**Product: single-port surgical robot**

**Who needs it and why**
Hospitals that operate on the abdomen through one small cut. Hand tools cross and block each other there. We want a wheeled patient cart with a positioning arm, and a separate console at which the surgeon sits.

**What it must do**
- Work through one opening with two gripping tools, one monopolar tool and a stereo camera.
- The part that enters the body: at most 28 mm across.
- Carry 150 g at each tool tip.
- Reach a space 100 mm across and 100 mm deep in front of the port.
- Hold the port's tip 900 mm above the floor, 500 mm or more from the cart's edge, at any angle from level to straight down.

**Theatre**
- Cart and console each roll through a doorway 1.4 m wide and 2.1 m high.
- Whole system under 500 kg.
- 230 V mains, 900 W.
- Connects to the theatre's monopolar cord (4 mm socket, up to 10 mm across) and to a gas hose with a Luer lock.

**Safety and hygiene**
- Electrical safety to IEC 60601-1.
- A stop button at cart and console. After a stop or a mains failure nothing may sink.
- Staff can open the tools, straighten them and take them out by hand without power.
- Tools are steam-sterilised between operations; the arm stays behind a drape.

**Business**
- 40 systems a year.
- A premium product: function comes before cost.
- We are a small medical-robot builder with a machine shop. There is no money for large steel moulds, and fine assembly is done by a few skilled people.

---

**Loads that settle the design**

Masses are estimates, to be weighed: head 23 kg, everything beyond the elbow 52 kg, everything on the lift 108 kg. The worst case is the arm straight out with the head level. At the tools, 150 g at the forceps' tip, 161 mm from the arm's root, asks 1.47 N × 0.161 m = 0.24 N m.

**Inside the patient**

1. **Port.** Three 8.4 mm channels and one of 10.4 mm pack into a 25 mm stainless sheath. The 18 mm camera head can't pass its channel. It is plugged on in front of the sheath, and the two go in and out together.

2. **Tool arms.** Jointed wrists with cables need tiny pulleys, which wear ropes quickly, and each tool needs two such bends to come in from the side. I choose two continuously bending segments, 40 and 55 mm long, with a 20 mm rigid link between. They bend 90° and 120°. The rods are 0.5 mm nitinol: at 90° the inner one bends to a radius of 23 mm, so its strain is 0.25/23 = 1.1%, which would bend steel for good. How many such bends the nitinol survives has to be tested. Six rods on a 2.7 mm radius carry 2 × 240/(6 × 2.7) = 30 N at most with the arm straight, or 150 MPa.

3. **Driving 18 rods.** A motor for each rod would mean 18 motors per tool. Instead, the rods run back into two larger bending segments in the tool's housing, and four motors bend those. Each motor turns a screw with right- and left-hand threads; one slider pushes a drive rod while the other pulls its opposite. A 1 mm lead on M6 climbs at 3.4°, so friction holds it without a brake.

**Behind the port**

4. **Roll.** If the motors stood still, rolling the tool would carry its couplings away from them. So six motors ride in a rotor: five face the tool and the sixth drives roll through 20:74 teeth. Hook and camera leave the fifth motor idle, so that one rotor body serves all four modules.

5. **Fan.** Parallel modules 88 mm across would bend every stem twice to reach channels about 7 mm from the centre. Fanned at 17°, each stem makes one main bend, in an acetal guide cone.

6. **Sterile barrier.** A polycarbonate cap with sliding-slot discs carries the drape and insulates the tool from the earthed arm.

**Holding it over the patient**

7. **Arm layout.** An arm with horizontal shoulder and elbow axes would hold 52 kg × 9.81 × 1.07 m = 546 N m all day. With vertical axes, bearings carry that moment. Of the positioning axes, only lift, quill (the sliding tube at the arm's end), pitch and feeds work against gravity.

8. **Axes: need against supply**
- Lift, 400 mm: 1,060 N. A 1.27 N m motor on a 5 mm lead gives 1,430 N at 90%.
- Swing, elbow, yaw: no weight to lift. 87 N m on about 60 kg m² reaches 15°/s in 0.2 s. The swing has its own 165 mm crossed roller bearing. The outer arm tilts the elbow with 52 × 9.81 × 0.55 = 280 N m, so it gets a size 32 reducer, whose bearing takes 580.
- Quill, 222 mm: 400 N of weight and about 320 N of bush friction. 0.44 N m on a 2 mm lead gives 1,240 N.
- Pitch: four 3 kg modules at 0.5 m, plus spine and cone, ask about 65 N m. The reducer is rated at 87; its brake holds 2 × 160 = 320.
- Feed, 270 mm: about 24 N of weight, 80 N available, and a brake because ball screws run back.
- Roll: 0.18 N m × 3.7 gives about 0.6 N m.
- Bending: 0.24 N m from the load with the arm straight, 0.3 available.
- Grip: 75 N in a central rod.

9. **Cart.** The outer arm hangs 0.9 m beyond the wheels: 52 × 0.9 = 47 kg m. The 82 kg chassis plate answers with 28. Four ballast plates, 95 kg and 0.515 m inside the wheels, add 49. Four jacks press on the floor with 700 N each. One pair of omni wheels lets the cart turn.

10. **Console.** Two six-axis hand controls stand on an aluminium frame under the desk's skin, so the plastic shell doesn't carry the surgeon's hands. In steel, chassis and frame would weigh 95 kg and bring the whole system to 522; in aluminium they weigh 95 × 2.7/7.85 = 33. Under 200 N on the hand controls the desk's arms and uprights give about 1.6 mm at the grips; the chassis's twist comes on top and has to be measured. The console's two jacks press with only 300 N each, as 2 × 700 = 1,400 N would lift its 90 kg off the wheels. Four pedals and a 26 inch stereo monitor complete it.

**Power, stops and cables**

A 48 V supply feeds a 240 Wh battery, and that the arm. The console's 24 V supply is backed by a battery of 24 × 5 = 120 Wh, which lasts half an hour at that supply's full 240 W. Two stop loops open the contactors and set all ten brakes; encoders and picture stay on. Wires run through the hollow joints. Outside hoses loop past the lift, quill and wrist. The rotors' leads twist by half a turn each way.

**Making, at 40 a year**
- Cart's chassis and ballast plates: laser-cut S235; mast: sawn box section with milled seats.
- Console's chassis, posts and desk frame: 6061 aluminium, cut by water jet or sawn, and welded.
- Arm pieces: 6061 aluminium, milled or turned from stock, which needs no castings.
- Large shells: rotomoulded HDPE, in cheap moulds, hence 5 mm walls and round corners.
- Head cover and handles: printed PA12.
- Tool housings (PPSU) and rear covers (PC-ABS), 160 of each: moulded, so they draw off one core.
- Tool plates: laser-cut aluminium with seats reamed in jigs; screws and couplings: turned stainless.
- Bought: motors, reducers, bearings, ball screws, rails, jacks, power units, hand controls, screens, cameras, braided skins.

**Assembly and service**
1. Weld mast and posts to the chassis; fit wheels, jacks, ballast and electrical units.
2. Build the lift, then lower skirt and shell over the column.
3. Add swing joint, boom, forearm, quill, wrist and fork. A shim ground to the measured gap keeps the swing's two bearings from straining each other.
4. Fit modules to the spine, then the cone and sheath, and screw the spine into the block under the fork.
5. Crimp the rods' ends, thread the rods and close each tool; lock it on through its sterile cap.
6. For service, a front hatch reaches the electrical units and a back door the lift.

**Check against the brief**

The model that follows lacks the changes called for below, chiefly steel in the rods' straight runs, stronger bending drives, the longer lift and the roll's brakes. All of them hold up its release.
- 28 mm port: met, 25 mm at the widest section. The camera head stands 3.1 mm beyond the sheath on one side, which makes 28.1 mm seen from the front, but it enters first, on its flexible arm.
- Four tools: met, with forceps, grasper, monopolar hook and stereo camera.
- 150 g: **missed**. The drives cover the load with the arm straight, but not bent: at 90° the 18 rods take about 0.14 N m and the load 1.47 × 0.146 = 0.21, together 0.35 against 0.3. The bending drives must be stronger; what skin and grip rod add has to be tested. The arms give, by an estimated 25 mm, and the surgeon must correct by eye. A load that slips off lets the tip spring back as far, so the rods' nearly straight runs must be steel, about three times as stiff. How steel and nitinol are joined inside the narrow capillaries has to be worked out; joints and remaining spring-back have to be tested. Roll also winds up about 6° per 0.1 N m.
- 100 × 100 mm space: to be tested.
- 500 mm from the cart: met. At the worst pitch, 80°, the tip hangs under the quill: 950 − 300 = 650 mm.
- 900 mm height at any angle: **missed**. It holds from 9° below level to 53°. With the head level, the tip comes no lower than 1,048 mm; straight down it reaches 802 mm at most, and 786 at 80°. A column 114 mm taller would cure only the steep angles, and wouldn't pass the door. The lift needs 148 mm more travel downward and 114 upward, 662 in all; how it nests in the cart has to be worked out.
- Doorway: met in width, at 900 and 1,190 mm. Parked, the arm trails in line and stands 2,096 mm high: met by only 4 mm, so a threshold can spoil it until the lift goes deeper.
- 500 kg: not shown. By estimate, about 370 for the cart and 90 for the console make 460. That leaves 40 for the longer lift, the stronger drives and the roll's brakes, whose masses have to be worked out before a weighing confirms the whole.
- 900 W: not shown. The supplies can deliver 600 + 240 = 840 W, and at a usual efficiency of 90% would then draw 933. The batteries' charging current must be limited to suit, and the draw measured.
- Cord and gas hose: met, with a 4 mm pin in a 10.2 mm shroud for the 10 mm socket, and a Luer stopcock.
- IEC 60601-1: to be tested; tool contacts pass 4 kV isolators.
- Stops and mains failure: the buttons are met, one each on cart and console. Holding is met for pitch, with 320 N m against 65, and for the tool screws, by the threads' friction. For lift, quill and feeds it isn't shown: their brakes' torque must still be specified, above 1,060 × 5/(2π) = 840, 400 × 2/(2π) = 130 and 24 × 2/(2π) = 8 N mm at the ball screws. **Missed** for roll: it has no brake, so only its gearing's friction keeps a bent, loaded tool from swinging down. Each roll motor must get a spring brake; how it fits into the 13 mm between motor and board, and what switches it, has to be worked out. Without its battery the console would end remote control at a mains failure; with it, the surgeon has 24 minutes to straighten the tools and draw them back, as the cart's battery is empty first: 240/600 = 0.4 hours at its supply's full 600 W.
- Removal by hand: to be tested. Every tool screw has a screwdriver slot and every feed brake a lever, but the hand also has to turn the gear motors behind them, through up to 84:1. The camera leaves only together with the sheath.
- Steam: to be tested, above all for the camera and the acetal parts.
- Drape: not shown. The caps carry it, but the sterile stems also run through the guide cone, which is screwed to the arm. The cone must come off for steam, and how the drape closes round it has to be worked out.
- 40 a year without large steel moulds: met.
- Cost: not costed.

design.py (build123d, millimetres) builds the pieces and their assembly, and ends with product, the parts list, where each made piece names the folder of its shop programs. Its other words: bodies: what moves as one, the first standing still; joins: how the copies of a body hold; joints: a tree, each at 0 in the pose drawn; stops: copies that meet at the end of a range; couples: gears, screws, belts and cables; springs: their two ends; cables: drawn only; order: each copy with the way it comes from, and how far; show: about six seconds of the product at work; beside: lies by the product; yearly: how many are made in a year; spec: the ratings, loads, sizes and flows of such a product; drives: what moves each axis; tools: tool points with their payload. Part 1 of 6:

FILE: design.py
"""Single-port continuum surgical robot: patient cart with positioning arm and four drive modules, and the surgeon's console."""
import math
from collections import namedtuple
from contextlib import contextmanager
from functools import cache

from build123d import *


# ---------------------------------------------------------------- sizes

# Bases
WHEEL_D, WHEEL_BASE, AXLE_Z = 110, 690, 55
CHASSIS_Z, CHASSIS_T, CHASSIS_DEPTH = 70, 15, 860
DECK_Z = CHASSIS_Z + CHASSIS_T
SKIRT_LOW, SKIRT_CREASE, SKIRT_TOP, WHEEL_INSET = 20, 62, 185, 60
CART_WIDTH, CONSOLE_WIDTH = 900, 1190
SKIRT_DEPTHS = {CART_WIDTH: 940, CONSOLE_WIDTH: 1060}
SHELL_WALL = 5
CONSOLE_AT, CONSOLE_TURN = (-2620, 576, 0), -50

# Cart body
BODY_WIDTH, BODY_DEPTH, BODY_TOP, BODY_SHOULDER, BODY_EDGE = 780, 790, 900, 250, 95
FRONT_LEAN, SIDE_LEAN = 3.5, 2.5
BAY_WIDTH, SCREEN_TILT, PANEL_TILT = 470, 41, 55
BAY_KNEE = (-275, 735)  # where the screen's slope meets the buttons' panel
HANDLE_X, HANDLE_D, HANDLE_ARC = 302, 40, (22, 70)
INSERT_T = 8
BALLAST_Y, BALLAST_T, BALLAST_COUNT = -170, 20, 4

# Column
COLUMN_Y, COLLAR_D, COLLAR_TOP = 170, 260, 1027
LOWER_D, LOWER_BORE, LOWER_FOOT, LOWER_TOP = 240, 228, 535, 1441
UPPER_D, UPPER_BORE = 176, 160
MAST_SIDE, MAST_Y, MAST_TOP = 100, -20, 1110
LIFT_DOWN, LIFT_UP, LIFT_SCREW_AT, LIFT_BEARING_Z = 150, 250, (82, MAST_Y), 365
LIFT_RAIL_X, LIFT_RAIL_L, LIFT_CARRIAGE_Z, LIFT_DISC_Z, LIFT_DISC_T = 30, 720, (610, 790), (540, 840), 20
LIFT_KEY, QUILL_KEY = (3, 10, -35), (2, 8, -17.8)  # in the ball screws' ends: width, length, place
CLIP_REACH, CLIP_Z = 14, (1005, 1372)

# Arm
BOOM_Z, BOOM_L, BOOM_H, BOOM_W, BOOM_HUB, ELBOW_HUB = 1821, 520, 120, 130, 220, 176
FOREARM_L, FOREARM_W, FOREARM_TOP, FOREARM_LOW, RING_D, BUSH_D = 430, 110, 22, -92, 194, 160
QUILL_D, QUILL_BORE, QUILL_L, QUILL_DROP, QUILL_DOWN, QUILL_UP = 154, 140, 402, 370, 72, 150
QUILL_SCREW_X, GROOVE_W, GROOVE_DEEP, GROOVE_ANGLES = 308, 8, 4, (160, 200)
BULGE_D, NECK_D, PITCH_DROP, KNUCKLE_R, CHEEK_IN, CHEEK_OUT = 174, 119, 116, 63, 64, 90
FORK_EDGE, LOWER_EDGE = 8, 4  # the blends on the fork's cheeks, and under boom and forearm
SWING_POSE, ELBOW_POSE, YAW_POSE, PITCH_POSE = 112, -45, -67, 25

# The drive of swing, elbow, yaw and pitch, along z from the reducer's seat
Reducer = namedtuple("Reducer", "flange thick body depth face rim out shaft input_z input_d bore m bolts outputs")  # bolts, outputs: angles or count, and radius
SIZE_25 = Reducer(115, 9, 90, 27.5, 21, 17, 76, 35, -33.5, 42, 29, 4, (8, 51), (12, 28.5))
SIZE_32 = Reducer(147, 11, 115, 32.5, 25, 20, 97, 44, -39.5, 54, 36, 5, (12, 66), (range(15, 360, 30), 36))  # the elbow's: its bearing takes 580 N m, and the outer arm tilts it with 280
REDUCER_FACE, REDUCER_INPUT = SIZE_25.face, SIZE_25.input_z
STATOR_D, STATOR_FRONT, STATOR_BACK, BRAKE_SEAT, BRAKE_BACK, DRIVE_BOARD, JOINT_BACK, JOINT_ROOM = 85, -45, -58, -66, -80, -85, -94, 96
GUIDE_TUBE_D, GUIDE_TUBE_END, OUTPUT_FLOOR, PILOT_DEPTH = 24, DRIVE_BOARD - 3, 6, 4

# Head; along the sheath, z runs back from its tip
FORK_BASE, HEAD_TOP, HEAD_AXIS, HEAD_REACH = -120, -124, -186, 1054
SHEATH_D, SHEATH_L, COLLAR_BACK, CONE_BACK, SPINE_D, SPINE_FRONT, SPINE_BACK = 25, 159, 188, 296, 34, 262, 1044
SHEATH_WALL, CHANNEL_WALL, SHEATH_PLATE_T, SEAL_Z, SEAL_T, NECK_FIT = 0.3, 0.3, 4, 167, 2, 33
FAN, FAN_APEX, NOSE_FROM_APEX = 17, 178, 202
MODULE_ANGLES, CHANNEL_ANGLES = (12, 88, 164, 296), (20, 110, 200, 290)  # endoscope, forceps, hook, grasper
STEM_DS, CHANNEL_RS, CHANNEL_PLAY = (10, 8, 8, 8), (6.6, 7.55, 7.55, 7.55), 0.4

# Drive module; z runs back from its nose, x outward
MODULE_D, MODULE_L, BAND_D, BAND_FRONT, BAND_BACK, BAND_FLAT = 88, 350, 96, 212, 270, -46
FEED_IN, FEED_OUT, FEED_SCREW_X, CARRIAGE_TOP, RAIL_SEAT, BRACKET_BACK = 30, 240, -57, -66, -76, -81
BRACKET_W, SADDLE_FRONT, SADDLE_BACK, CARRIAGE_Z, BEARING_POST, MOTOR_POST = 24, 181, 259, 201, 506, 534
ROLL_BEARING, ROLL_BEARING_Z = (76.2, 88.9, 6.35), (224, 256.65)
MOTOR_CIRCLE, MOTOR_FACE, MOTOR_L, ROTOR_BACK, BOARD_Z, BOARD_D = 27, 226, 56, 263, 295, 72
BEND_MOTORS, GRIP_MOTOR, ROLL_MOTOR = (240, 180, 60, 0), 120, 300
RING_TEETH, PINION_TEETH, GEAR_MODULE = 74, 20, 1

# Instrument
FRONT_PLATE_Z, GUIDE_PLATE_Z, BEARING_PLATE_Z, BASE_PLATE_Z, COUPLING_PLATE_Z, BARRIER_Z, ROTOR_FRONT = 56, 91, 126, 156, 196, 201, 206
SLIDER_Z, SLIDER_L, SLIDER_TRAVEL, GUIDE_CIRCLE, LUG_CIRCLE, TWIN_LEAD = (75.5, 110.5), 7, 12, 35, 16, 1
TIE_CIRCLE, TIE_ANGLES = 28, (30, 150, 270)
ROD_D, ROD_HOLE, ROD_CIRCLE, RING_OD, RING_BORE, RING_T, DRIVE_ROD_D, CAPILLARY_D = 0.5, 0.6, 2.7, 7, 3.5, 1, 0.8, 1.2
ROD_ANGLES = ([a for a in range(0, 360, 60)], [a for a in range(0, 360, 20) if a % 60])  # first and second segment
SCOPE_ROD_ANGLES = ((60, 120, 240, 300), (40, 140, 220, 320))
PROXIMAL = ((16, 9, 6, 7.4), (28, 28, 15.5, 17))  # length, sleeve, structural rods' circle, drive rods' circle

# Snake arms: length and bend of the first segment, rigid link, length and bend of the second, spacer rings
SNAKE, SCOPE_SNAKE = (40, 40, 20, 55, -80, (5, 7)), (26, 55, 8, 26, -67, (3, 3))
STEM_OUT, STEM_L, SKIN_LAP, BEND_LIMITS = 8, 88, 5, (90, 120)
CRIMP_D, CRIMP_L = 0.82, 3  # the rods' ferrules, of 21 gauge tube
ANCHOR_L = RING_T + CRIMP_L  # from a segment's end ring to the ring that shuts its ferrules in
JAW_PIVOT, JAW_OPEN, JAW_MOST = 15, 13, 22.5
CAM_SHUT, CAM_RATE, CAM_PIN_D = 4.2, 0.07, 1  # how far behind the pivot the cam pin stands in shut jaws, and its travel for each degree

# ---------------------------------------------------------------- features

UP, DOWN = (Align.CENTER, Align.CENTER, Align.MIN), (Align.CENTER, Align.CENTER, Align.MAX)
CUT, FLIP = Mode.SUBTRACT, Rot(180, 0, 0)
X, Y, Z = Vector(1, 0, 0), Vector(0, 1, 0), Vector(0, 0, 1)
PITCHES = {2: 0.4, 2.5: 0.45, 3: 0.5, 4: 0.7, 5: 0.8, 6: 1, 8: 1.25, 10: 1.5, 12: 1.75, 16: 2}
CLEARANCE = {2: 2.4, 2.5: 2.9, 3: 3.4, 4: 4.5, 5: 5.5, 6: 6.6, 8: 9, 10: 11}
HEADS = {2: 3.8, 2.5: 4.5, 3: 5.5, 4: 7, 5: 8.5, 6: 10, 8: 13, 10: 16}
SHAFT_FLAT, BOND = 0.4, 0.02  # a flat's depth; the play of a seat for retaining compound
SINK_DEPTH = 0.3  # a countersunk head lies this far under the face
EDGE_BREAK = 0.3  # on cut edges that a hand meets


def sin(angle):
    return math.sin(math.radians(angle))


def cos(angle):
    return math.cos(math.radians(angle))


def tan(angle):
    return math.tan(math.radians(angle))


def facing(point, way, across=None):
    """A place whose z points that way."""
    return Plane(Vector(point), x_dir=across, z_dir=way).location


def spots(points, way=Z):
    return [facing(p, way) for p in points]


def circle(angles, r, z, way=Z):
    """Places on a bolt circle; a number stands for so many, evenly spaced."""
    angles = [360 * k / angles for k in range(angles)] if isinstance(angles, int) else angles
    return spots([(r * cos(a), r * sin(a), z) for a in angles], way)


def radial(angles, r, z):
    return [facing((r * cos(a), r * sin(a), z), (cos(a), sin(a), 0)) for a in angles]


def grid(xs, ys, z, way=Z):
    return spots([(x, y, z) for x in xs for y in ys], way)


def moved(places, by=0, to=Location()):
    """The places shifted along their own z, and taken to another frame."""
    return [to * p * Pos(0, 0, by) for p in places]


def bent(length, angle, share=1.0):
    """The place that far along an arc which starts along z and bends toward x."""
    r, a = length / math.radians(angle), angle * share
    return Pos(r - r * cos(a), 0, r * sin(a)) * Rot(0, a, 0)


def outline(plane, points):
    """A sketch of corners (u, v) or (u, v, radius)."""
    with BuildSketch(plane) as sketch:
        corners = [p[:2] for p in points]
        Polygon(*(corners if sum(a[0] * b[1] - a[1] * b[0] for a, b in zip(corners, corners[1:] + corners[:1])) > 0 else corners[::-1]), align=None)
        for u, v, *r in points:
            if r and r[0] > 0:
                fillet(sketch.vertices().sort_by_distance((u, v, 0))[0], r[0])
    return sketch.sketch


def inset(points, w):
    """The corners of a profile whose sides lie w further in, with their radii."""
    corners = [Vector(*p[:2]) for p in points]
    sense = math.copysign(1, sum(a.cross(b).Z for a, b in zip(corners, corners[1:] + corners[:1])))
    found = []
    for before, corner, after, (_, _, *r) in zip(corners[-1:] + corners[:-1], corners, corners[1:] + corners[:1], points):
        a, b = (Z.cross(side.normalized()) * sense for side in (corner - before, after - corner))
        p = corner + (a + b) * w / (1 + a.dot(b))
        found.append((p.X, p.Y, *(v - w * math.copysign(1, a.cross(b).Z * sense) for v in r)))
    return found


def turned(*points, mode=Mode.ADD):
    """Revolves a profile of (radius, z) about z."""
    revolve(outline(Plane.XZ, points), Axis.Z, mode=mode)


def prism(axis, low, high, points, mode=Mode.ADD):
    """Extrudes a profile along "x" (y, z), "y" (x, z) or "z" (x, y)."""
    plane, way = {"x": (Plane.YZ.offset(low), X), "y": (Plane.XZ.offset(-low), Y), "z": (Plane.XY.offset(low), Z)}[axis]
    extrude(outline(plane, points), high - low, dir=way, mode=mode)


def oblong(u0, u1, v0, v1, r=0):
    return [(u0, v0, r), (u1, v0, r), (u1, v1, r), (u0, v1, r)]


def block(x0, x1, y0, y1, z0, z1, r=0, mode=Mode.ADD):
    prism("z", z0, z1, oblong(x0, x1, y0, y1, r), mode)


def rod(d, z0, z1, places=(Location(),), mode=Mode.ADD):
    with Locations(*moved(places, z0)):
        Cylinder(d / 2, z1 - z0, align=UP, mode=mode)


def tube(d, bore, z0, z1, lead=0.0):
    """A ring, with lead-in chamfers if lead is given."""
    a, b = bore / 2, d / 2
    turned(*([(a, z0), (b, z0), (b, z1), (a, z1)] if not lead else
             [(a + lead, z0), (b - lead, z0), (b, z0 + lead), (b, z1 - lead), (b - lead, z1), (a + lead, z1), (a, z1 - lead), (a, z0 + lead)]))


def holes(d, depth, places):
    rod(d, -depth, 0, places, CUT)


def seat(d, depth, places, lead=0.5):
    """Bores with a lead-in chamfer."""
    holes(d, depth, places)
    with Locations(*places):
        Cone(d / 2, d / 2 + lead, lead, align=DOWN, mode=CUT)


def tapped(m, depth, places):
    """Blind threads, with the tap drill two pitches deeper."""
    holes(m, depth, places)
    holes(round((m - PITCHES[m]) * 20) / 20, depth + 2 * PITCHES[m], places)


def counterbored(m, depth, sunk, places):
    """Holes under the seats of socket screws, with room for the heads above them."""
    holes(CLEARANCE[m], depth, places)
    rod({2.5: 5, 3: 6, 4: 8, 5: 9.5, 6: 11, 8: 15}[m], 0, sunk, places, CUT)


def countersunk(m, depth, places):
    top = 1.12 * m + SINK_DEPTH
    holes(CLEARANCE[m], depth, places)
    with Locations(*places):
        Cone(CLEARANCE[m] / 2, top, top - CLEARANCE[m] / 2, align=DOWN, mode=CUT)


def rim_edges(part, axis, end):
    """The outer edges of the last (-1) or first (0) faces along an axis."""
    return [e for f in part.faces().filter_by(GeomType.PLANE).filter_by(axis).group_by(axis)[end] for e in f.outer_wire().edges()]


def sharp_edges(part):
    """Edges at which two faces meet at an angle."""
    faces, found = {}, []
    for face in part.faces():
        for edge in face.edges():
            faces.setdefault(edge, []).append(face)
    for edge, pair in faces.items():
        if len(pair) == 2 and pair[0].normal_at(edge @ 0.5).dot(pair[1].normal_at(edge @ 0.5)) < cos(3):
            found.append(edge)
    return found


def teeth(count, tip, root, play):
    """Involute teeth of 20 degrees as a polygon; the first points along x."""
    pitch = GEAR_MODULE * count / 2
    base, involute = pitch * cos(20), lambda a: math.tan(a) - a
    half = lambda r: math.degrees((math.pi * GEAR_MODULE / 2 - play) / 2 / pitch + involute(math.radians(20)) - involute(math.acos(min(1, base / r))))
    flank = [(r, half(r)) for r in (pitch - root, pitch - root / 2, pitch, pitch + tip / 2, pitch + tip)]
    tooth = [(r, -a) for r, a in flank] + flank[::-1]
    return [(r * cos(a + 360 * k / count), r * sin(a + 360 * k / count)) for k in range(count) for r, a in tooth]


# ---------------------------------------------------------------- standard parts

def make_screw(m, length):
    with BuildPart() as screw:
        turned((0, -length), (0.38 * m, -length), (m / 2, 0.12 * m - length), (m / 2, 0), (HEADS[m] / 2, 0), (HEADS[m] / 2, 0.9 * m), (HEADS[m] / 2 - 0.1 * m, m), (0, m))
        prism("z", 0.45 * m, m, [(0.45 * m * cos(a), 0.45 * m * sin(a)) for a in range(0, 360, 60)], CUT)
    return screw.part


def make_flat_screw(m, length):
    with BuildPart() as screw:
        turned((0, -length), (0.38 * m, -length), (m / 2, 0.12 * m - length), (m / 2, -0.62 * m), (1.12 * m, 0), (0, 0))
        prism("z", -0.45 * m, 0, [(0.36 * m * cos(a), 0.36 * m * sin(a)) for a in range(0, 360, 60)], CUT)
    return screw.part


def make_set_screw(m, length):
    with BuildPart() as screw:
        turned((0, -length), (0.33 * m, -length), (m / 2, 0.17 * m - length), (m / 2, 0), (0, 0))
        prism("z", -0.5 * m, 0, [(0.28 * m * cos(a), 0.28 * m * sin(a)) for a in range(0, 360, 60)], CUT)
    return screw.part


def make_pin(d, length):
    with BuildPart() as pin:
        rod(d, 0, length)
        chamfer(pin.edges().filter_by(GeomType.CIRCLE), 0.1 * d)
    return pin.part


def make_disc(d, thick):
    with BuildPart() as disc:
        rod(d, 0, thick)
    return disc.part


def make_bush(d, bore, length):
    with BuildPart() as bush:
        tube(d, bore, 0, length)
    return bush.part


def make_race(bore, d, width, outer, share=0.32):
    """One ring of a ball bearing."""
    with BuildPart() as race:
        tube(d, bore + (share + 0.05) * (d - bore), 0, width) if outer else tube(bore + share * (d - bore), bore, 0, width)
    return race.part


def make_insert(m, length):
    with BuildPart() as insert:
        tube(m + 1, m, -length, 0)
    return insert.part


def make_nut(m, flats, high):
    with BuildPart() as nut:
        prism("z", 0, high, [(flats / 2 / cos(30) * cos(a), flats / 2 / cos(30) * sin(a)) for a in range(0, 360, 60)])
        rod(m, 0, high, mode=CUT)
    return nut.part


def make_threaded_rod(m, length):
    with BuildPart() as stud:
        rod(m, -length, 0)
    return stud.part


def coupling_screws(d, length):
    return [facing((0, d / 2, share * length), Y) for share in (0.19, 0.81)]


def make_key(width, length):
    """A parallel key DIN 6885 A along z; its back lies on x = 0."""
    with BuildPart() as key:
        with BuildSketch(Plane.YZ):
            SlotOverall(length, width, rotation=90)
        extrude(amount=width)
    return key.part


def key_place(d, width, z):
    """In a shaft along z, sunk by 0.6 of its height."""
    return Pos(d / 2 - 0.6 * width, 0, z)


def make_keyed_shaft(d, length, width, key_length):
    """A servo motor's shaft, with the key that it comes with."""
    with BuildPart() as shaft:
        add(make_pin(d, length))
        add(key_place(d, width, length - 1.5 - key_length / 2) * make_key(width, key_length))
    return shaft.part


def make_shaft_coupling(d, length, bores, m, keys=()):
    with BuildPart() as coupling:
        rod(d, 0, length)
        holes(m, d / 2, coupling_screws(d, length))
        rod(bores[0], 0, length / 2, mode=CUT)
        rod(bores[1], length / 2, length, mode=CUT)
        for bore, width, z in zip(bores, keys, (0, length / 2)):
            block(0, bore / 2 + 0.4 * width + 0.2, -width / 2, width / 2, z, z + length / 2, mode=CUT)
        for z in (0.38, 0.56):  # the gaps beside the hubs
            turned((0.42 * d, z * length), (d, z * length), (d, (z + 0.06) * length), (0.42 * d, (z + 0.06) * length), mode=CUT)
    return coupling.part


def rail_section(w, h, play=0.0):
    side = [(w / 2 + play, -play), (w / 2 + play, 0.45 * h), (0.41 * w + play, 0.58 * h), (0.41 * w + play, 0.68 * h), (w / 2 + play, 0.8 * h), (w / 2 + play, h + play)]
    return side + [(-u, v) for u, v in side[::-1]]


def make_rail(w, h, length, seats, m):
    """A profile rail along x from 0."""
    with BuildPart() as rail:
        prism("x", 0, length, rail_section(w, h))
        counterbored(m, seats[0].position.Z, h, seats)
    return rail.part


def make_carriage(w, h, length, width, top, gap, threads, m):
    with BuildPart() as carriage:
        block(-0.33 * length, 0.33 * length, -width / 2, width / 2, gap, top)
        block(-length / 2, length / 2, -0.48 * width, 0.48 * width, gap, top - 0.4)
        prism("x", -length, length, rail_section(w, h, 0.08), CUT)
        holes(m, m + 1, threads)
    return carriage.part


def make_ball_nut(d, body, length, flange, flats, thick, bolts, m, boss=0):
    """The flange's seat lies on z = 0, the body above it."""
    with BuildPart() as nut:
        rod(flange, -thick, 0)
        block(-flats / 2, flats / 2, -flange, flange, -thick, 0, mode=Mode.INTERSECT)
        rod(body, -thick - boss, length)
        rod(d + 0.1, -thick - boss, length, mode=CUT)
        holes(CLEARANCE[m], thick, bolts)
    return nut.part


def make_ball_screw(d, length, journal, journal_l, end, end_l, key=None):
    """The shoulder lies on z = 0, the thread above it. key: width, length and z of a keyway in its end."""
    with BuildPart() as screw:
        turned((0, -journal_l - end_l), (end / 2, -journal_l - end_l), (end / 2, -journal_l), *([(journal / 2, -journal_l)] if journal > end else []),
               (journal / 2, 0), (d / 2, 0), (d / 2, length - 0.5), (d / 2 - 0.5, length), (0, length))
        if key:
            add(key_place(end, key[0], key[2]) * make_key(*key[:2]), mode=CUT)
    return screw.part


def make_servo(side, length, pilot, shaft, bolts, m):
    """A servo motor with brake and encoder; the flange's face lies on z = 0."""
    with BuildPart() as motor:
        block(-side / 2, side / 2, -side / 2, side / 2, -8, 0, 3)
        prism("z", -length, -8, [(side / 2 * u, side / 2 * v) for a, b in ((1, 1), (-1, 1), (-1, -1), (1, -1)) for u, v in [(a, 0.35 * b), (0.35 * a, b)][::a * b]])
        rod(pilot, 0, 2.5)
        holes(shaft + 0.1, 22.5, [Pos(0, 0, 2.5)])
        holes(CLEARANCE[m], 8, bolts)
    return motor.part


def make_flat_shaft(d, length):
    """A gear motor's shaft, with a flat for the set screw."""
    with BuildPart() as shaft:
        add(make_pin(d, length))
        block(d / 2 - SHAFT_FLAT, d, -d, d, length / 2, length, mode=CUT)
    return shaft.part


def make_gear_motor(d, length, pilot, shaft, bolts, lever=0):
    """Gearhead, motor and encoder; the face lies on z = 0. lever: how far the hand release of its brake stands out."""
    with BuildPart() as motor:
        turned((0, -length), (d / 2 - 0.5, -length), (d / 2 - 0.5, -0.84 * length), (d / 2 - 0.2, -0.84 * length), (d / 2 - 0.2, -0.36 * length), (d / 2, -0.36 * length),
               (d / 2, 0), (pilot / 2, 0), (pilot / 2, 1), (shaft / 2 + 0.05, 1), (shaft / 2 + 0.05, -8), (0, -8))
        holes(2, 3, bolts)
        if lever:
            block(-2, 2, 0, d / 2 + lever, 4 - length, 6 - length, 1)
    return motor.part


def make_thumb_screw():
    """Knurled, with a collar: M4 x 8."""
    with BuildPart() as screw:
        turned((0, -8), (1.6, -8), (2, -7.6), (2, 0), (4, 0), (4, 6), (8, 6, 0.4), (8, 9.5, 0.4), (0, 9.5))
        with Locations(*circle(24, 8, 6)):
            Box(0.6, 0.6, 3.5, rotation=(0, 0, 45), align=UP, mode=CUT)
    return screw.part


def make_hose_clip():
    """A 20 mm hose snaps into it and can slide in it. Its foot stands on z = 0; the hose runs along y."""
    with BuildPart() as clip:
        block(-7, 7, -6, 6, 0, 8)
        rod(25, -6, 6, [facing((0, 0, CLIP_REACH), Y)])
        rod(20.6, -6, 6, [facing((0, 0, CLIP_REACH), Y)], CUT)
        block(-5, 5, -6, 6, 3, 30, mode=CUT)
        block(-8, 8, -6, 6, CLIP_REACH, 30, mode=CUT)
        countersunk(4, 3, [Pos(0, 0, 3)])
    return clip.part


def make_buffer():
    with BuildPart() as buffer:
        turned((0, -8), (2.5, -8), (2.5, 0), (10, 0), (10, 25, 2), (0, 25))
    return buffer.part


def make_grommet():
    """Sleeve of the hose; its shank points to -z."""
    with BuildPart() as grommet:
        turned((10.2, -8), (12.3, -8), (12.8, -7), (12.8, 0), (15, 0), (15, 10), (12, 16), (10.2, 16))
    return grommet.part


# ---------------------------------------------------------------- bases

AXLE_BOLTS = grid((-28,), (-22, 22), CHASSIS_Z - AXLE_Z)  # in the axle block
FEET, CONSOLE_FEET = grid((-290, 290), (-385, 385), DECK_Z), [p * Rot(0, 0, 90) for p in grid((-525, 525), (0,), DECK_Z)]
LOCK_LIFT, LOCK_REACH, LOCK_GUIDE = 25, 10, 15  # a foot's travel above and below the tyres' plane, and the length of its guide
LOCK_COLLAR, LOCK_HEIGHT, LOCK_HOLE, LOCK_BOLTS = (LOCK_GUIDE + LOCK_REACH, LOCK_GUIDE + LOCK_REACH + 10), 72, 52, grid((-40, 40), (0,), 8)
CART_POSTS, CONSOLE_POSTS, POST_TOP_Z = grid((-352, 352), (-230, 230), 0), grid((-480, 480), (-230, 230), 0), SKIRT_TOP - SHELL_WALL
BALLAST_BOLTS = grid((-262, 262), (BALLAST_Y,), 0)
SHELF_Z = DECK_Z + BALLAST_COUNT * BALLAST_T
UNIT_X, UNIT_BOLTS = (-205, -123, -41, 41, 123, 205), grid((0,), (-112, 112), 3)
COMPUTER_AT, SUPPLY_AT, BATTERY_AT = (Pos(x, 250, DECK_Z) * Rot(0, 0, 90) for x in (0, -265, 265))  # in the console
EARTH, CONSOLE_EARTH = Pos(268, -262, SHELF_Z + 6), Pos(-265, 312, DECK_Z)
CART_OPENING, CONSOLE_OPENING = oblong(-320, 320, -325, 325, 70), oblong(-400, 400, 170, 340, 30)
WELL_W, STEP_TILT, RAMP_TILT = 740, 5, 22
STEP, RAMP = Pos(0, -375, 84) * Rot(STEP_TILT, 0, 0), Pos(0, -170, 140) * Rot(RAMP_TILT, 0, 0)
PEDALS = [STEP * Pos(x, 0, 0) for x in (-205, 205)] + [RAMP * Pos(x, 0, 0) for x in (-110, 110)]
PEDAL_BOLTS, ARCH_D = grid((0,), (-50, 50), 3), WHEEL_D + 6
STEP_SPAN, RAMP_SPAN, PEDAL_PLATE_W, PEDAL_PLATE_T, RIB_X, RIB_FRONT, RIB_BACK = WELL_W + 60, 340, 130, 10, 140, -190, -115


def axles(width):
    """Places on the axle blocks' outer faces, x outward."""
    return [Pos(side * (width / 2 - WHEEL_INSET), y, AXLE_Z) * Rot(0, 0, 90 - 90 * side) for side in (-1, 1) for y in (-WHEEL_BASE / 2, WHEEL_BASE / 2)]


def chassis_plate(width, feet):
    half = width / 2 - 30
    block(-half, half, -CHASSIS_DEPTH / 2, CHASSIS_DEPTH / 2, CHASSIS_Z, DECK_Z, 20)
    for axle in axles(width):
        x, y = axle.position.X, axle.position.Y
        block(*sorted((x, 2 * x)), y - 60, y + 60, CHASSIS_Z, DECK_Z, 5, CUT)
        holes(CLEARANCE[8], CHASSIS_T, moved(AXLE_BOLTS, CHASSIS_T, axle))
    holes(LOCK_HOLE, CHASSIS_T, feet)
    holes(8, CHASSIS_T, [p for foot in feet for p in moved(LOCK_BOLTS, -8, foot)])


def round_corners(plate):
    """The corners that the notches leave, where a hand or a shoe can meet them"""
    fillet([e for e in sharp_edges(plate) if e.geom_type == GeomType.LINE and abs(e.tangent_at().Z) > 0.99], 3)


def make_cart_chassis():
    with BuildPart() as plate:
        chassis_plate(CART_WIDTH, FEET)
        holes(10, CHASSIS_T, moved(BALLAST_BOLTS, DECK_Z))
        holes(20, CHASSIS_T, [Pos(0, COLUMN_Y + MAST_Y, DECK_Z)])  # vent of the mast
        round_corners(plate.part)
    return plate.part


def make_console_chassis():
    with BuildPart() as plate:
        chassis_plate(CONSOLE_WIDTH, CONSOLE_FEET)
        block(-STEP_SPAN / 2, STEP_SPAN / 2, -CHASSIS_DEPTH, RIB_FRONT, CHASSIS_Z, DECK_Z, 20, CUT)
        block(-430, 430, RIB_BACK + 15, UPRIGHT_Y[0] - 15, CHASSIS_Z, DECK_Z, 50, CUT)  # saves weight
        holes(4, CHASSIS_T, moved(UNIT_BOLTS, -3, COMPUTER_AT) + moved(UNIT_BOLTS, -3, SUPPLY_AT) + moved(UNIT_BOLTS, -3, BATTERY_AT) + [CONSOLE_EARTH])
        round_corners(plate.part)
    return plate.part


def make_axle_block():
    with BuildPart() as piece:
        block(-45, 0, -35, 35, AXLE_Z - CHASSIS_Z, CHASSIS_Z - AXLE_Z)
        tapped(8, 18, AXLE_BOLTS)
        tapped(12, 22, [facing((0, 0, 0), X)])
    return piece.part


def make_axle():
    """Shoulder screw ISO 7379, 16 x 32."""
    with BuildPart() as axle:
        turned((0, -18), (6, -18), (6, 0), (7.98, 0), (7.98, 32), (12, 32), (12, 43), (0, 43))
        prism("z", 38, 43, [(4.6 * cos(a), 4.6 * sin(a)) for a in range(0, 360, 60)], CUT)
    return axle.part


def make_wheel_hub():
    with BuildPart() as hub:
        turned((8.02, 0.3), (14, 0.3), (14, 3), (35, 3), (35, 44, 3), (16, 45), (12.5, 45), (12.5, 31.7), (8.02, 31.7))
    return hub.part


def make_wheel_cap():
    with BuildPart() as cap:
        turned((12.1, 36), (12.5, 36), (12.5, 45), (16, 45), (15, 46), (0, 46.5), (0, 44), (12.1, 44))
    return cap.part


def make_tyre():
    with BuildPart() as tyre:
        turned((35, 3), (WHEEL_D / 2, 3, 5), (WHEEL_D / 2, 39, 5), (35, 39))
    return tyre.part


def make_omni_tyre():
    """Two staggered rows of rollers, which let the wheel slip sideways."""
    with BuildPart() as tyre:
        add(make_tyre())
        with BuildPart(mode=CUT):
            tube(WHEEL_D + 2, WHEEL_D - 16, 20.5, 21.5)
        for row, z in enumerate((0, 21)):
            with Locations(*[Rot(0, 0, 45 * k + 22.5 * row + 11.25) * Pos(WHEEL_D / 2, 0, z) for k in range(8)]):
                Box(16, 2, 21, align=UP, mode=CUT)
    return tyre.part


def make_earth_lug():
    with BuildPart() as lug:
        tube(8, 4.3, 0, 0.8)
        block(3, 16, -2, 2, 0, 0.8)
        block(8, 16, -2, 2, 0.8, 4)
    return lug.part


def make_floor_lock():
    """An electric jack that runs its foot out until the floor bears 700 N, or 300 N under the console, well short of its stop; its flange lies on z = 0."""
    with BuildPart() as case:
        block(-50, 50, -32, 32, 0, 8, 10)
        rod(62, 8, LOCK_HEIGHT)
        rod(20.1, 0, LOCK_GUIDE, mode=CUT)
        rod(30.1, LOCK_GUIDE, LOCK_COLLAR[1] + LOCK_LIFT, mode=CUT)
        holes(CLEARANCE[8], 8, LOCK_BOLTS)
    return case.part


def make_floor_foot():
    with BuildPart() as foot:
        turned((0, -DECK_Z), (25, -DECK_Z), (25, 6 - DECK_Z), (10, 10 - DECK_Z), (10, LOCK_COLLAR[0]), (15, LOCK_COLLAR[0]), (15, LOCK_COLLAR[1]), (0, LOCK_COLLAR[1]))
    return foot.part


def make_ballast_plate():
    with BuildPart() as plate:
        block(-290, 290, BALLAST_Y - 130, BALLAST_Y + 130, 0, BALLAST_T, 10)
        holes(CLEARANCE[10], BALLAST_T, moved(BALLAST_BOLTS, BALLAST_T))
    return plate.part


def make_shelf():
    with BuildPart() as shelf:
        block(-290, 290, BALLAST_Y - 130, BALLAST_Y + 130, 0, 6, 10)
        holes(CLEARANCE[10], 6, moved(BALLAST_BOLTS, 6))
        holes(4, 6, [p for x in UNIT_X for p in moved(UNIT_BOLTS, 3, Pos(x, BALLAST_Y, 0))] + [Pos(0, 0, -SHELF_Z) * EARTH])
    return shelf.part


def make_unit(width, height):
    """A bought electrical unit on a mounting flange, with cooling slots and a terminal strip on top."""
    with BuildPart() as unit:
        block(-width / 2, width / 2, -120, 120, 0, 3)
        block(-width / 2, width / 2, -102, 102, 3, height, 3)
        block(-10, 10, -90, 90, height, height + 10)
        for side in (-1, 1):
            for y in range(-80, 81, 20):
                block(*sorted((side * width / 2, side * (width / 2 - 2))), y - 3, y + 3, 0.25 * height, 0.8 * height, mode=CUT)
        holes(CLEARANCE[4], 3, UNIT_BOLTS)
    return unit.part


def make_skirt_post():
    with BuildPart() as post:
        rod(25, DECK_Z, POST_TOP_Z)
        tapped(8, 18, [Pos(0, 0, POST_TOP_Z)])
    return post.part


def make_console_post():
    """Of aluminium, as it is welded to the console's chassis."""
    return make_skirt_post()


def door_bolts(size):
    return grid((-size[0] / 2 - 15, size[0] / 2 + 15), (-size[1] / 2 + 20, 0, size[1] / 2 - 20), HATCH_T)


def door_opening(size):
    return oblong(-size[0] / 2, size[0] / 2, -size[1] / 2, size[1] / 2, 20)


def door(size):
    """A panel that laps over an opening of that size."""
    with BuildPart() as panel:
        block(-size[0] / 2 - 28, size[0] / 2 + 28, -size[1] / 2 - 12, size[1] / 2 + 12, 0, HATCH_T, 12)
        countersunk(4, HATCH_T, door_bolts(size))
    return panel.part


def on_line(place, y):
    """(y, z) of a point on a place's y axis."""
    return tuple((place * Pos(0, y, 0)).position)[1:]


@cache
def skirt_form(width, w=0):
    """The outside of a base skirt, or with w the room inside it."""
    a, b, low, top = width / 2 - w, SKIRT_DEPTHS[width] / 2 - w, SKIRT_LOW + w, SKIRT_TOP - w
    rise, drop = top - SKIRT_CREASE, SKIRT_CREASE - low
    lean = w * tan(17)
    half = [(126 + lean, low + 30, 30 + w), (180 + lean, low, 30 - w), (width, low), (width, top), (145 + lean, top, 22 - w), (123 + lean, top - 15, 12 + w)]  # an arch and a dip between the wheels
    with BuildPart() as form:
        loft([outline(Plane.XY.offset(z), oblong(u - a, a - u, v - b, b - v, 30 - w)) for z, u, v in ((low, drop * tan(6), drop * tan(11)), (SKIRT_CREASE, 0, 0), (top, rise * tan(9), rise * tan(19)))], ruled=True)
        prism("x", -width, width, half + [(-y, *rest) for y, *rest in half[::-1]], Mode.INTERSECT)
        for side in (1, -1):
            fillet([e for e in sharp_edges(form.part) if side * (e.center().Z - SKIRT_CREASE) > 1], 10 - w)
        if width == CONSOLE_WIDTH:
            step, ramp = (p * Pos(0, 0, -w) for p in (STEP, RAMP))
            with BuildPart(mode=CUT) as well:
                prism("x", -WELL_W / 2 - w, WELL_W / 2 + w, [on_line(step, -250), (*on_line(step, 90), 40 + w), (*on_line(ramp, -80), 40 - w), on_line(ramp, 260), (70, 300), (-620, 300)])
                fillet(rim_edges(well.part, Axis.X, 0) + rim_edges(well.part, Axis.X, -1), 12 + w)
            fillet([e for e in sharp_edges(form.part) if e.center().Z > SKIRT_CREASE + 2], 8 - w)
    return form.part


def skirt_floor(width):
    return oblong(-width / 2 + 22, width / 2 - 22, 24 - SKIRT_DEPTHS[width] / 2, SKIRT_DEPTHS[width] / 2 - 24, 15)


def skirt(width, opening, posts):
    add(skirt_form(width))
    add(skirt_form(width, SHELL_WALL), mode=CUT)
    prism("z", 0, SKIRT_CREASE + 3, skirt_floor(width), CUT)
    prism("z", SKIRT_TOP - 25, SKIRT_TOP, opening, CUT)
    arches = [axle * facing((WHEEL_INSET - 22, 0, 0), X, Z) for axle in axles(width)]
    rod(ARCH_D, 0, 23, arches, CUT)
    with Locations(*arches):
        Box(AXLE_Z, ARCH_D, 23, align=(Align.MAX, Align.CENTER, Align.MIN), mode=CUT)
    holes(CLEARANCE[8], SHELL_WALL, moved(posts, SKIRT_TOP))


def make_cart_skirt():
    with BuildPart() as piece:
        skirt(CART_WIDTH, CART_OPENING, CART_POSTS)
    return piece.part


def make_console_skirt():
    with BuildPart() as piece:
        skirt(CONSOLE_WIDTH, CONSOLE_OPENING, CONSOLE_POSTS)
        for pedal in PEDALS:
            holes(CLEARANCE[5], SHELL_WALL, moved(PEDAL_BOLTS, -3, pedal))
            holes(8, SHELL_WALL, [pedal])
    return piece.part


def pedal_plate(span, pedals):
    """Aluminium under the skirt's skin, in which the pedals are screwed."""
    with BuildPart() as plate:
        block(-span / 2, span / 2, -PEDAL_PLATE_W / 2, PEDAL_PLATE_W / 2, -PEDAL_PLATE_T, 0)
        for x in (pedal.position.X for pedal in pedals):
            holes(5, PEDAL_PLATE_T, moved(PEDAL_BOLTS, -3, Pos(x, 0, 0)))
            holes(8, PEDAL_PLATE_T, [Pos(x, 0, 0)])
    return plate.part


def make_step_plate():
    return pedal_plate(STEP_SPAN, PEDALS[:2])


def make_ramp_plate():
    return pedal_plate(RAMP_SPAN, PEDALS[2:])


def make_ramp_rib():
    """Lies flat: x runs back along the console, y up."""
    y0, z0 = on_line(RAMP * Pos(0, 0, -SHELL_WALL - PEDAL_PLATE_T), 0)
    with BuildPart() as rib:
        prism("z", -5, 5, [(RIB_FRONT, DECK_Z), (RIB_BACK, DECK_Z), *((y, z0 + (y - y0) * tan(RAMP_TILT)) for y in (RIB_BACK, RIB_FRONT))])
    return rib.part


# ---------------------------------------------------------------- cart body

SCREEN = Pos(0, *BAY_KNEE) * Rot(SCREEN_TILT, 0, 0) * Pos(0, 115, 0)
PANEL = Pos(0, *BAY_KNEE) * Rot(PANEL_TILT, 0, 0) * Pos(0, -36, 0)
FRONT = Pos(0, -BODY_DEPTH / 2, SKIRT_TOP) * Rot(90 - FRONT_LEAN, 0, 0)  # y runs up the front face
SIDE = Pos(BODY_WIDTH / 2, 0, SKIRT_TOP) * Rot(0, -SIDE_LEAN, 0) * facing((0, 0, 0), X, Y)  # x runs back, y up the right side
SCREEN_CUTOUT, SCREEN_BOLTS = oblong(-172, 172, -80, 84, 10), grid((-183, 183), (-60, 60), -SHELL_WALL, -Z)
INLET, INLET_HOLES = FRONT * Pos(232, 40, 0), grid((-21, 21), (0,), 0)
STOP_BUTTON, MAIN_SWITCH = PANEL * Pos(140, 0, 0), PANEL * Pos(-180, 0, 0)
DARK_BUTTONS, PALE_BUTTONS = ([PANEL * Pos(x, y, 0) for x in (-111, -56, -1, 54)] for y in (-14, 14))
SHOULDER = (-BODY_DEPTH / 2 + (BODY_TOP - BODY_SHOULDER - SKIRT_TOP) * tan(FRONT_LEAN) + BODY_SHOULDER / cos(FRONT_LEAN), BODY_TOP - BODY_SHOULDER)  # centre of the front round
INSERT_OUTLINE = [(-358, 186), (-358, 330), (-335, 435), (-270, 505), (-150, 530), (-20, 510), (110, 455), (240, 385), (328, 295), (358, 186)]
INSERT_BOLTS = [(-230, 80), (-150, 280), (200, 80)]
HOSE_HOLE = Pos(175, 150, BODY_TOP)
COLLAR_CLIP, STAGE_CLIP = (facing((d / 2, 0, z), X, Y) for d, z in zip((COLLAR_D, LOWER_D), CLIP_Z))  # on the column's axis
HATCH, HATCH_T = FRONT * Pos(0, 183, -5), 3  # the floor of the recess in the front
HATCH_BOLTS = grid((-211, 211), (-30, 30), HATCH_T)
OPENING_HEIGHT, OPENING_RUN, OPENING_R, OPENING_Y = 92, 302, 62.5, -420  # behind the hatch; its round ends are those of a side cutter
OPENING_Z = round(HATCH.position.Z) - OPENING_HEIGHT / 2
BACK = Rot(0, 0, 180) * FRONT
CART_DOOR, CART_DOOR_SIZE, CART_LINK = BACK * Pos(0, 255, 0), (440, 360), BACK * Pos(200, 35, 0)


def handle_roots(side):
    """Where a handle's two screws leave the shell's inside; z points inward."""
    outside = [Vector(side * HANDLE_X, SHOULDER[0] - BODY_SHOULDER * cos(a), SHOULDER[1] + BODY_SHOULDER * sin(a)) for a in (HANDLE_ARC[0] - 6, HANDLE_ARC[1] + 6)]
    return [facing(q, q - p) * Pos(0, 0, 0.24) for p in outside for q in body_blank(SHELL_WALL).closest_points(p)[:1]]


def insert_bolts(side):
    """Seats of the screws inside the shell."""
    return [facing((side * p.X, p.Y, p.Z), (-side * cos(SIDE_LEAN), 0, -sin(SIDE_LEAN))) for y, h in INSERT_BOLTS for p in [(SIDE * Pos(y, h, -SHELL_WALL)).position]]


@cache
def body_blank(w=0, low=SKIRT_TOP):
    """The cart's body without its recesses, w inside the outer face."""
    a, b = BODY_WIDTH / 2 - w / cos(SIDE_LEAN), BODY_DEPTH / 2 - w / cos(FRONT_LEAN)
    lean = lambda half, angle, z: half - (z - SKIRT_TOP) * tan(angle)
    with BuildPart() as form:
        prism("x", -BODY_WIDTH, BODY_WIDTH, [(s * lean(b, FRONT_LEAN, z), z, r) for s, z, r in ((-1, low, 0), (1, low, 0), (1, BODY_TOP - w, BODY_SHOULDER - w), (-1, BODY_TOP - w, BODY_SHOULDER - w))])
        prism("y", -BODY_DEPTH, BODY_DEPTH, [(s * lean(a, SIDE_LEAN, z), z) for s, z in ((-1, 0), (1, 0), (1, 1000), (-1, 1000))], Mode.INTERSECT)
        fillet([e for f in form.faces() if abs(f.normal_at().X) > 0.9 for e in f.edges() if e.center().Z > low + 1], BODY_EDGE - w)
    return form.part


@cache
def body_form(w=0):
    """The outside of the cart's shell, or with w the room inside it."""
    screen, panel = (p * Pos(0, 0, -w) for p in (SCREEN, PANEL))
    with BuildPart() as bay:
        lip = on_line(panel, -46 - w * tan(20))
        prism("x", -BAY_WIDTH / 2 - w, BAY_WIDTH / 2 + w, [(lip[0] - 150, lip[1] - 40), (*lip, 12 + w), (*on_line(screen, -115 + w * tan(7)), 20 - w), on_line(screen, 230), (0, 1100), (-500, 1100)])
        fillet(rim_edges(bay.part, Axis.X, 0) + rim_edges(bay.part, Axis.X, -1), 8 + w)
    with BuildPart() as form:
        add(body_blank(w, SKIRT_TOP + w))
        add(bay.part, mode=CUT)
        fillet(sharp_edges(form.part), 12 - w)
        rod(COLLAR_D - 2 * w, SHOULDER[1], COLLAR_TOP - w, [Pos(0, COLUMN_Y, 0)])
        fillet(rim_edges(form.part, Axis.Z, -1), 10 - w)
        fillet(sharp_edges(form.part), 20 + w)
        loft([outline(Plane(HATCH * Pos(0, 0, z + 5 - w)), oblong(-235 - g, 235 + g, -72 - g, 72 + g, 18 + g)) for z, g in ((-5, w * tan(11) - 12), (5, w * tan(11) + 12))], mode=CUT)  # hatch recess
    return form.part


def make_body_shell():
    with BuildPart() as shell:
        add(body_form())
        add(body_form(SHELL_WALL), mode=CUT)
        prism("z", SKIRT_TOP, SKIRT_TOP + 2 * SHELL_WALL, CART_OPENING, CUT)
        holes(LOWER_D + 3, SHELL_WALL + 1, [Pos(0, COLUMN_Y, COLLAR_TOP)])
        extrude(outline(Plane(SCREEN), SCREEN_CUTOUT), 10, dir=Z, both=True, mode=CUT)
        holes(25, 20, [HOSE_HOLE])
        holes(5, SHELL_WALL + 1, [Pos(0, COLUMN_Y, 0) * COLLAR_CLIP])
        with BuildSketch(Plane.XY.offset(OPENING_Z)), Locations((0, OPENING_Y)):
            SlotCenterToCenter(OPENING_RUN, 2 * OPENING_R)
        extrude(amount=OPENING_HEIGHT, mode=CUT)
        holes(5, SHELL_WALL, moved(HATCH_BOLTS, -HATCH_T, HATCH))
        holes(CLEARANCE[8], SHELL_WALL, moved(CART_POSTS, SKIRT_TOP + SHELL_WALL))
        extrude(outline(Plane(CART_DOOR), door_opening(CART_DOOR_SIZE)), 10, dir=Y, both=True, mode=CUT)
        holes(5, SHELL_WALL, moved(door_bolts(CART_DOOR_SIZE), -HATCH_T, CART_DOOR))
        holes(22.5, SHELL_WALL + 1, [STOP_BUTTON, MAIN_SWITCH, CART_LINK, *moved(INLET_HOLES, 0, INLET)])  # 22 mm panel hole, IEC 60947-5-1
        holes(16.2, SHELL_WALL + 1, DARK_BUTTONS + PALE_BUTTONS)
        holes(CLEARANCE[4], SHELL_WALL, moved(SCREEN_BOLTS, 0, SCREEN) + insert_bolts(1) + insert_bolts(-1))
        holes(CLEARANCE[8], 20, handle_roots(1) + handle_roots(-1))
    return shell.part


def make_hatch():
    """Behind it lie the terminals of all the electrical units, and each unit comes out this way."""
    with BuildPart() as hatch:
        block(-220, 220, -57, 57, 0, HATCH_T, 8)
        countersunk(4, HATCH_T, HATCH_BOLTS)
    return hatch.part


def make_cart_door():
    """Behind it lie the shell's screws, and the lift's motor, screw and rails."""
    return door(CART_DOOR_SIZE)


def insert_outline():
    """The arch of a side insert in (y, z), with the tongue that goes down into the skirt's dip."""
    with BuildSketch(Plane.YZ) as sketch:
        with BuildLine():
            Spline(*INSERT_OUTLINE[1:], tangents=((0, 1), (0.25, -1)))
            Polyline(INSERT_OUTLINE[-1], (144, 186), (122, 171), (-122, 171), (-144, 186), *INSERT_OUTLINE[:2])
        make_face()
    return sketch.sketch


def insert_face(side):
    """Where an insert lies on the body's flank and runs round its corners."""
    with BuildPart() as patch:
        add(body_blank(-0.05, 100))
        extrude(insert_outline(), BODY_WIDTH, dir=side * X, mode=Mode.INTERSECT)
    return Shell([f for f in patch.faces() if side * f.normal_at().X > 0.5])


def make_right_insert():
    with BuildPart() as insert:
        add(Solid.thicken(insert_face(1), INSERT_T))
        holes(5, 5.5, moved(insert_bolts(1), -SHELL_WALL))  # for heat-set inserts
    return insert.part


def make_left_insert():
    return mirror(make_right_insert(), Plane.YZ)


def handle_arc(side, d, span):
    """The path and the section of a round bar along the handle's grip."""
    way = lambda a: Vector(0, -cos(a), sin(a))
    centre = Vector(side * HANDLE_X, *SHOULDER)
    path = Edge.make_three_point_arc(*(centre + way(a) * (BODY_SHOULDER + 40) for a in (span[0], sum(span) / 2, span[1])))
    return path, Face(Wire.make_circle(d / 2, Plane(path @ 0, z_dir=path % 0)))

def handle(side):
    start, end = HANDLE_ARC[0] + 8, HANDLE_ARC[1] - 8
    path, section = handle_arc(side, HANDLE_D - 6, (start, end))
    with BuildPart() as piece:
        sweep(section, path)
        for root, at in zip(handle_roots(side), (0, 1)):
            bow = Edge.make_spline([path @ at, root.position], [(path % at) * (2 * at - 1), Plane(root).z_dir])
            sweep(Face(Wire.make_circle(HANDLE_D / 2, Plane(bow @ 0, z_dir=bow % 0))), bow)
        add(body_blank(-0.05), mode=CUT)
        holes(9, 22, handle_roots(side))
    return piece.part


def make_right_handle():
    return handle(1)


def make_left_handle():
    return handle(-1)


def make_handle_grip():
    span = (HANDLE_ARC[0] + 8.1, HANDLE_ARC[1] - 8.1)
    with BuildPart() as grip:
        sweep(*handle_arc(0, HANDLE_D + 1, span)[::-1])
        sweep(*handle_arc(0, HANDLE_D - 5.95, HANDLE_ARC)[::-1], mode=CUT)
    return grip.part


def make_touchscreen():
    with BuildPart() as screen:
        block(-198, 198, -100, 100, 0, 9, 4)
        block(-168, 168, -73, 73, -35, 0, 6)
        block(-187, 187, -85, 91, 8, 9, mode=CUT)
        holes(4, 6, moved(SCREEN_BOLTS, -SHELL_WALL))
    return screen.part


def make_touch_glass():
    with BuildPart() as glass:
        block(-186, 186, -84, 90, 8, 9)
    return glass.part


def make_button(hole, d, high):
    """A panel button with its contact block behind the wall."""
    with BuildPart() as button:
        turned((0, -32), (hole / 2 - 1, -32), (hole / 2 - 1, -12), (hole / 2, -12), (hole / 2, 0), (d / 2, 0), (d / 2, 2), (d / 2 - 2, 2), (d / 2 - 2, high, 2), (0, high))
    return button.part


def make_rocker():
    """An oblong rocker in its bezel, for a round panel hole."""
    with BuildPart() as switch:
        turned((0, -32), (10, -32), (10, -12), (11, -12), (11, 0), (0, 0))
        block(-12, 12, -17, 17, 0, 2, 2)
        prism("x", -8, 8, [(-13, 2), (13, 2), (13, 3), (0, 4), (-13, 7)])
    return switch.part


def make_link_socket():
    """Takes the cord between console and cart"""
    with BuildPart() as socket:
        turned((0, -32), (10, -32), (10, -12), (11, -12), (11, 0), (13.5, 0), (13.5, 3), (8, 3), (8, -10), (0, -10))
    return socket.part


def make_stop_button():
    with BuildPart() as button:
        turned((0, -40), (10, -40), (10, -12), (11, -12), (11, 0), (15, 0), (15, 5), (11, 5), (11, 12), (19, 12), (19, 22, 6), (0, 24))
    return button.part


def make_mains_inlet():
    """A plate with a locking socket and a fused switch."""
    with BuildPart() as inlet:
        block(-43, 43, -20, 20, 0, 3, 2)
        rod(22, -12, 0, INLET_HOLES)
        rod(20, -30, -12, INLET_HOLES)
        rod(17, -14, 3, INLET_HOLES[1:], CUT)
        block(-32, -14, -11, 11, 3, 6, 1)
    return inlet.part


# ---------------------------------------------------------------- console

DESK_Z, KNEE_Z, CONSOLE_TOP, CONSOLE_HALF, CONSOLE_FLARE, DESK_HALF, DESK_BACK = 765, 690, 1065, 510, 48, 400, 165
CONSOLE_BACK, CONSOLE_RAKE = 420, 130
CONSOLE_REAR = Pos(0, CONSOLE_BACK, SKIRT_TOP) * Rot(0, 0, 180) * Rot(90 - math.degrees(math.atan2(CONSOLE_RAKE, CONSOLE_TOP - SKIRT_TOP)), 0, 0)  # y runs up the back
CONSOLE_INLET, CONSOLE_LINK = CONSOLE_REAR * Pos(265, 70, 0) * Rot(0, 0, 180), CONSOLE_REAR * Pos(-265, 70, 0)
CONSOLE_DOOR, CONSOLE_DOOR_SIZE = CONSOLE_REAR * Pos(0, 370, 0), (560, 500)
CONSOLE_STOP = facing((290, -330, KNEE_Z), -Z)  # under the desk's edge, at the surgeon's right hand
FRAME_X, FRAME_T, UPRIGHT_Y, DESK_ARM_H, DESK_PLATE_T, DESK_PLATE_Y = 130, 15, (175, 235), 40, 5, (-275, -65)
DESK_PLATE_Z = DESK_Z - SHELL_WALL - DESK_PLATE_T
UPRIGHT_BOLTS = grid((0,), (UPRIGHT_Y[0] + 12, UPRIGHT_Y[1] - 12), DESK_PLATE_Z)
MASTERS, MONITOR = [Pos(x, -150, DESK_Z) for x in (-175, 175)], Pos(0, DESK_BACK, 914)
MONITOR_BOLTS = spots([(x, SHELL_WALL, z) for x in (-50, 50) for z in (12, 112)], Y)  # VESA 100
MASTER_BOLTS = grid((-68, 68), (-110,), 10) + grid((0,), (70,), 10)
DESK_HOLES = grid((-175, 175), (-20,), DESK_Z) + [MONITOR * facing((0, 0, 62), -Y)]


@cache
def console_form(w=0):
    """The outside of the console's shell, or with w the room inside it."""
    half, inner = CONSOLE_HALF - w, DESK_HALF + w
    with BuildPart() as well:
        block(-inner, inner, -600, DESK_BACK + w, DESK_Z - w, 1400)
        fillet(well.edges(), 34 + w)
    with BuildPart() as knee:
        prism("x", 12 - inner, inner - 12, inset([(-600, 0), (190, 0), (20, KNEE_Z, 170), (-600, KNEE_Z)], -w))
        fillet([e for end in (0, -1) for e in rim_edges(knee.part, Axis.X, end) if e.center().Y > -590 and e.center().Z > 1], 70 + w)
    with BuildPart() as form:
        prism("x", -600, 600, inset([(-455, SKIRT_TOP), (CONSOLE_BACK, SKIRT_TOP), (CONSOLE_BACK - CONSOLE_RAKE, CONSOLE_TOP, 110), (-335, CONSOLE_TOP, 110), (-410, 770, 600)], w))
        prism("y", -600, 600, [(-half - CONSOLE_FLARE, SKIRT_TOP), (half + CONSOLE_FLARE, SKIRT_TOP), (half, CONSOLE_TOP + 1), (-half, CONSOLE_TOP + 1)], Mode.INTERSECT)
        fillet([e for f in form.faces() if abs(f.normal_at().X) > 0.9 for e in f.edges() if e.center().Z > SKIRT_TOP + 10], 55 - w)
        add(well.part, mode=CUT)
        add(knee.part, mode=CUT)
        fillet([e for e in sharp_edges(form.part) if e.center().Z > SKIRT_TOP + 10], 28 - w)
        fillet(sharp_edges(form.part), 12 - w)
    return form.part


def make_console_shell():
    with BuildPart() as shell:
        add(console_form())
        add(console_form(SHELL_WALL), mode=CUT)
        prism("z", SKIRT_TOP, SKIRT_TOP + 2 * SHELL_WALL, CONSOLE_OPENING, CUT)
        holes(CLEARANCE[8], SHELL_WALL, moved(CONSOLE_POSTS, SKIRT_TOP + SHELL_WALL))
        extrude(outline(Plane(CONSOLE_DOOR), door_opening(CONSOLE_DOOR_SIZE)), 10, dir=Y, both=True, mode=CUT)
        holes(5, SHELL_WALL, moved(door_bolts(CONSOLE_DOOR_SIZE), -HATCH_T, CONSOLE_DOOR))
        holes(20, SHELL_WALL + 2, moved(DESK_HOLES, 1))
        holes(22.5, SHELL_WALL + 2, moved([*moved(INLET_HOLES, 0, CONSOLE_INLET), CONSOLE_LINK, CONSOLE_STOP], 1))
        holes(CLEARANCE[5], SHELL_WALL, [p for master in MASTERS for p in moved(MASTER_BOLTS, -10, master)])
        holes(CLEARANCE[4], SHELL_WALL, moved(MONITOR_BOLTS, 0, MONITOR))
        rod(10, 0, 200, moved(MONITOR_BOLTS, 0, MONITOR), CUT)
    return shell.part


def make_console_door():
    """Behind it lie the computer, the supply, the battery, the desk's frame and the shell's screws."""
    return door(CONSOLE_DOOR_SIZE)


def make_desk_upright():
    top = DESK_PLATE_Z - DESK_ARM_H
    with BuildPart() as upright:
        block(-FRAME_T / 2, FRAME_T / 2, *UPRIGHT_Y, DECK_Z, top)
        tapped(8, 18, moved(UPRIGHT_BOLTS, -DESK_ARM_H))
    return upright.part


def make_desk_arm():
    with BuildPart() as arm:
        block(-FRAME_T / 2, FRAME_T / 2, DESK_PLATE_Y[0], UPRIGHT_Y[1], DESK_PLATE_Z - DESK_ARM_H, DESK_PLATE_Z)
        holes(CLEARANCE[8], DESK_ARM_H, UPRIGHT_BOLTS)
    return arm.part


def make_desk_plate():
    """Carries both masters, through the desk's skin."""
    with BuildPart() as plate:
        block(-260, 260, *DESK_PLATE_Y, DESK_PLATE_Z, DESK_PLATE_Z + DESK_PLATE_T, 10)
        holes(5, DESK_PLATE_T, [p for master in MASTERS for p in moved(MASTER_BOLTS, -10 - SHELL_WALL, master)])
    return plate.part


def make_desk_grommet():
    with BuildPart() as grommet:
        turned((2.6, -8), (9.8, -8), (11, -SHELL_WALL), (10.2, -SHELL_WALL), (10.2, 0), (13, 0), (12, 2), (2.6, 2))
    return grommet.part


def make_pedal_base():
    with BuildPart() as base:
        block(-55, 55, -58, 58, 0, 3, 8)
        block(-55, 55, -43, 43, 3, 20, 8)
        holes(CLEARANCE[5], 3, PEDAL_BOLTS)
    return base.part


def make_pedal_pad():
    with BuildPart() as pad:
        block(-46, 46, -42, 42, 20, 30, 20)
        fillet(rim_edges(pad.part, Axis.Z, -1), 5)
    return pad.part


def make_monitor():
    with BuildPart() as monitor:
        prism("y", -34, 0, oblong(-300, 300, 0, 302, 6))
        prism("y", -34, -32, oblong(-282, 282, 20, 285), CUT)
        holes(4, 8, moved(MONITOR_BOLTS, -SHELL_WALL))
    return monitor.part


def make_monitor_glass():
    with BuildPart() as glass:
        prism("y", -34, -32, oblong(-281, 281, 21, 284))
    return glass.part


def make_master():
    """A parallel-link haptic device: foot, round housing, three arc arms with parallel rods, and the grip with its yoke and lever."""
    hub = Pos(0, 20, 108) * Rot(90, 0, 0)  # z toward the surgeon
    with BuildPart() as master:
        prism("z", 0, 10, [(-85, -140, 5), (-62, -140, 5), (-35, -20, 30), (35, -20, 30), (62, -140, 5), (85, -140, 5), (62, 80, 40), (-62, 80, 40)])
        holes(CLEARANCE[5], 10, MASTER_BOLTS)
        block(-26, 26, 10, 58, 10, 60, 10)
        revolve(outline(Plane(hub * Rot(90, 0, 0)), [(0, -42), (66, -42, 22), (66, 6, 5), (0, 18)]), Axis(hub.position, -Y))
        for angle in (90, 210, 330):
            arm = hub * Rot(0, 0, angle)
            extrude(outline(Plane(arm * Rot(90, 0, 0)), [(40, -15), (102, -22, 20), (114, 46, 5), (97, 48), (86, 0, 10), (40, 8)]), 5, both=True)
            rod(10, -22, 22, [arm * Pos(105, 0, 40) * Rot(90, 0, 0), arm * Pos(20, 0, 160) * Rot(90, 0, 0)])
            for side in (-17, 17):
                rod(6, 0, math.hypot(85, 120), [arm * facing((105, side, 40), (-85, 0, 120))])
        rod(48, 156, 165, [hub])
        with Locations(hub * Pos(0, 0, 184)):
            Sphere(24)
        for angle in (225, 300):
            extrude(outline(Plane(hub * Rot(0, 0, angle) * Rot(90, 0, 0)), [(15, 172), (62, 172, 4), (62, 200, 4), (15, 196), (15, 191), (57, 194), (57, 177), (15, 177)]), 4, both=True)
    return master.part


# ---------------------------------------------------------------- lift

MAST_WALL, MAST_CORNER, SEAT_DEEP = 10, 15, 2  # hot-finished section to EN 10210, and what is milled off it under rails and block
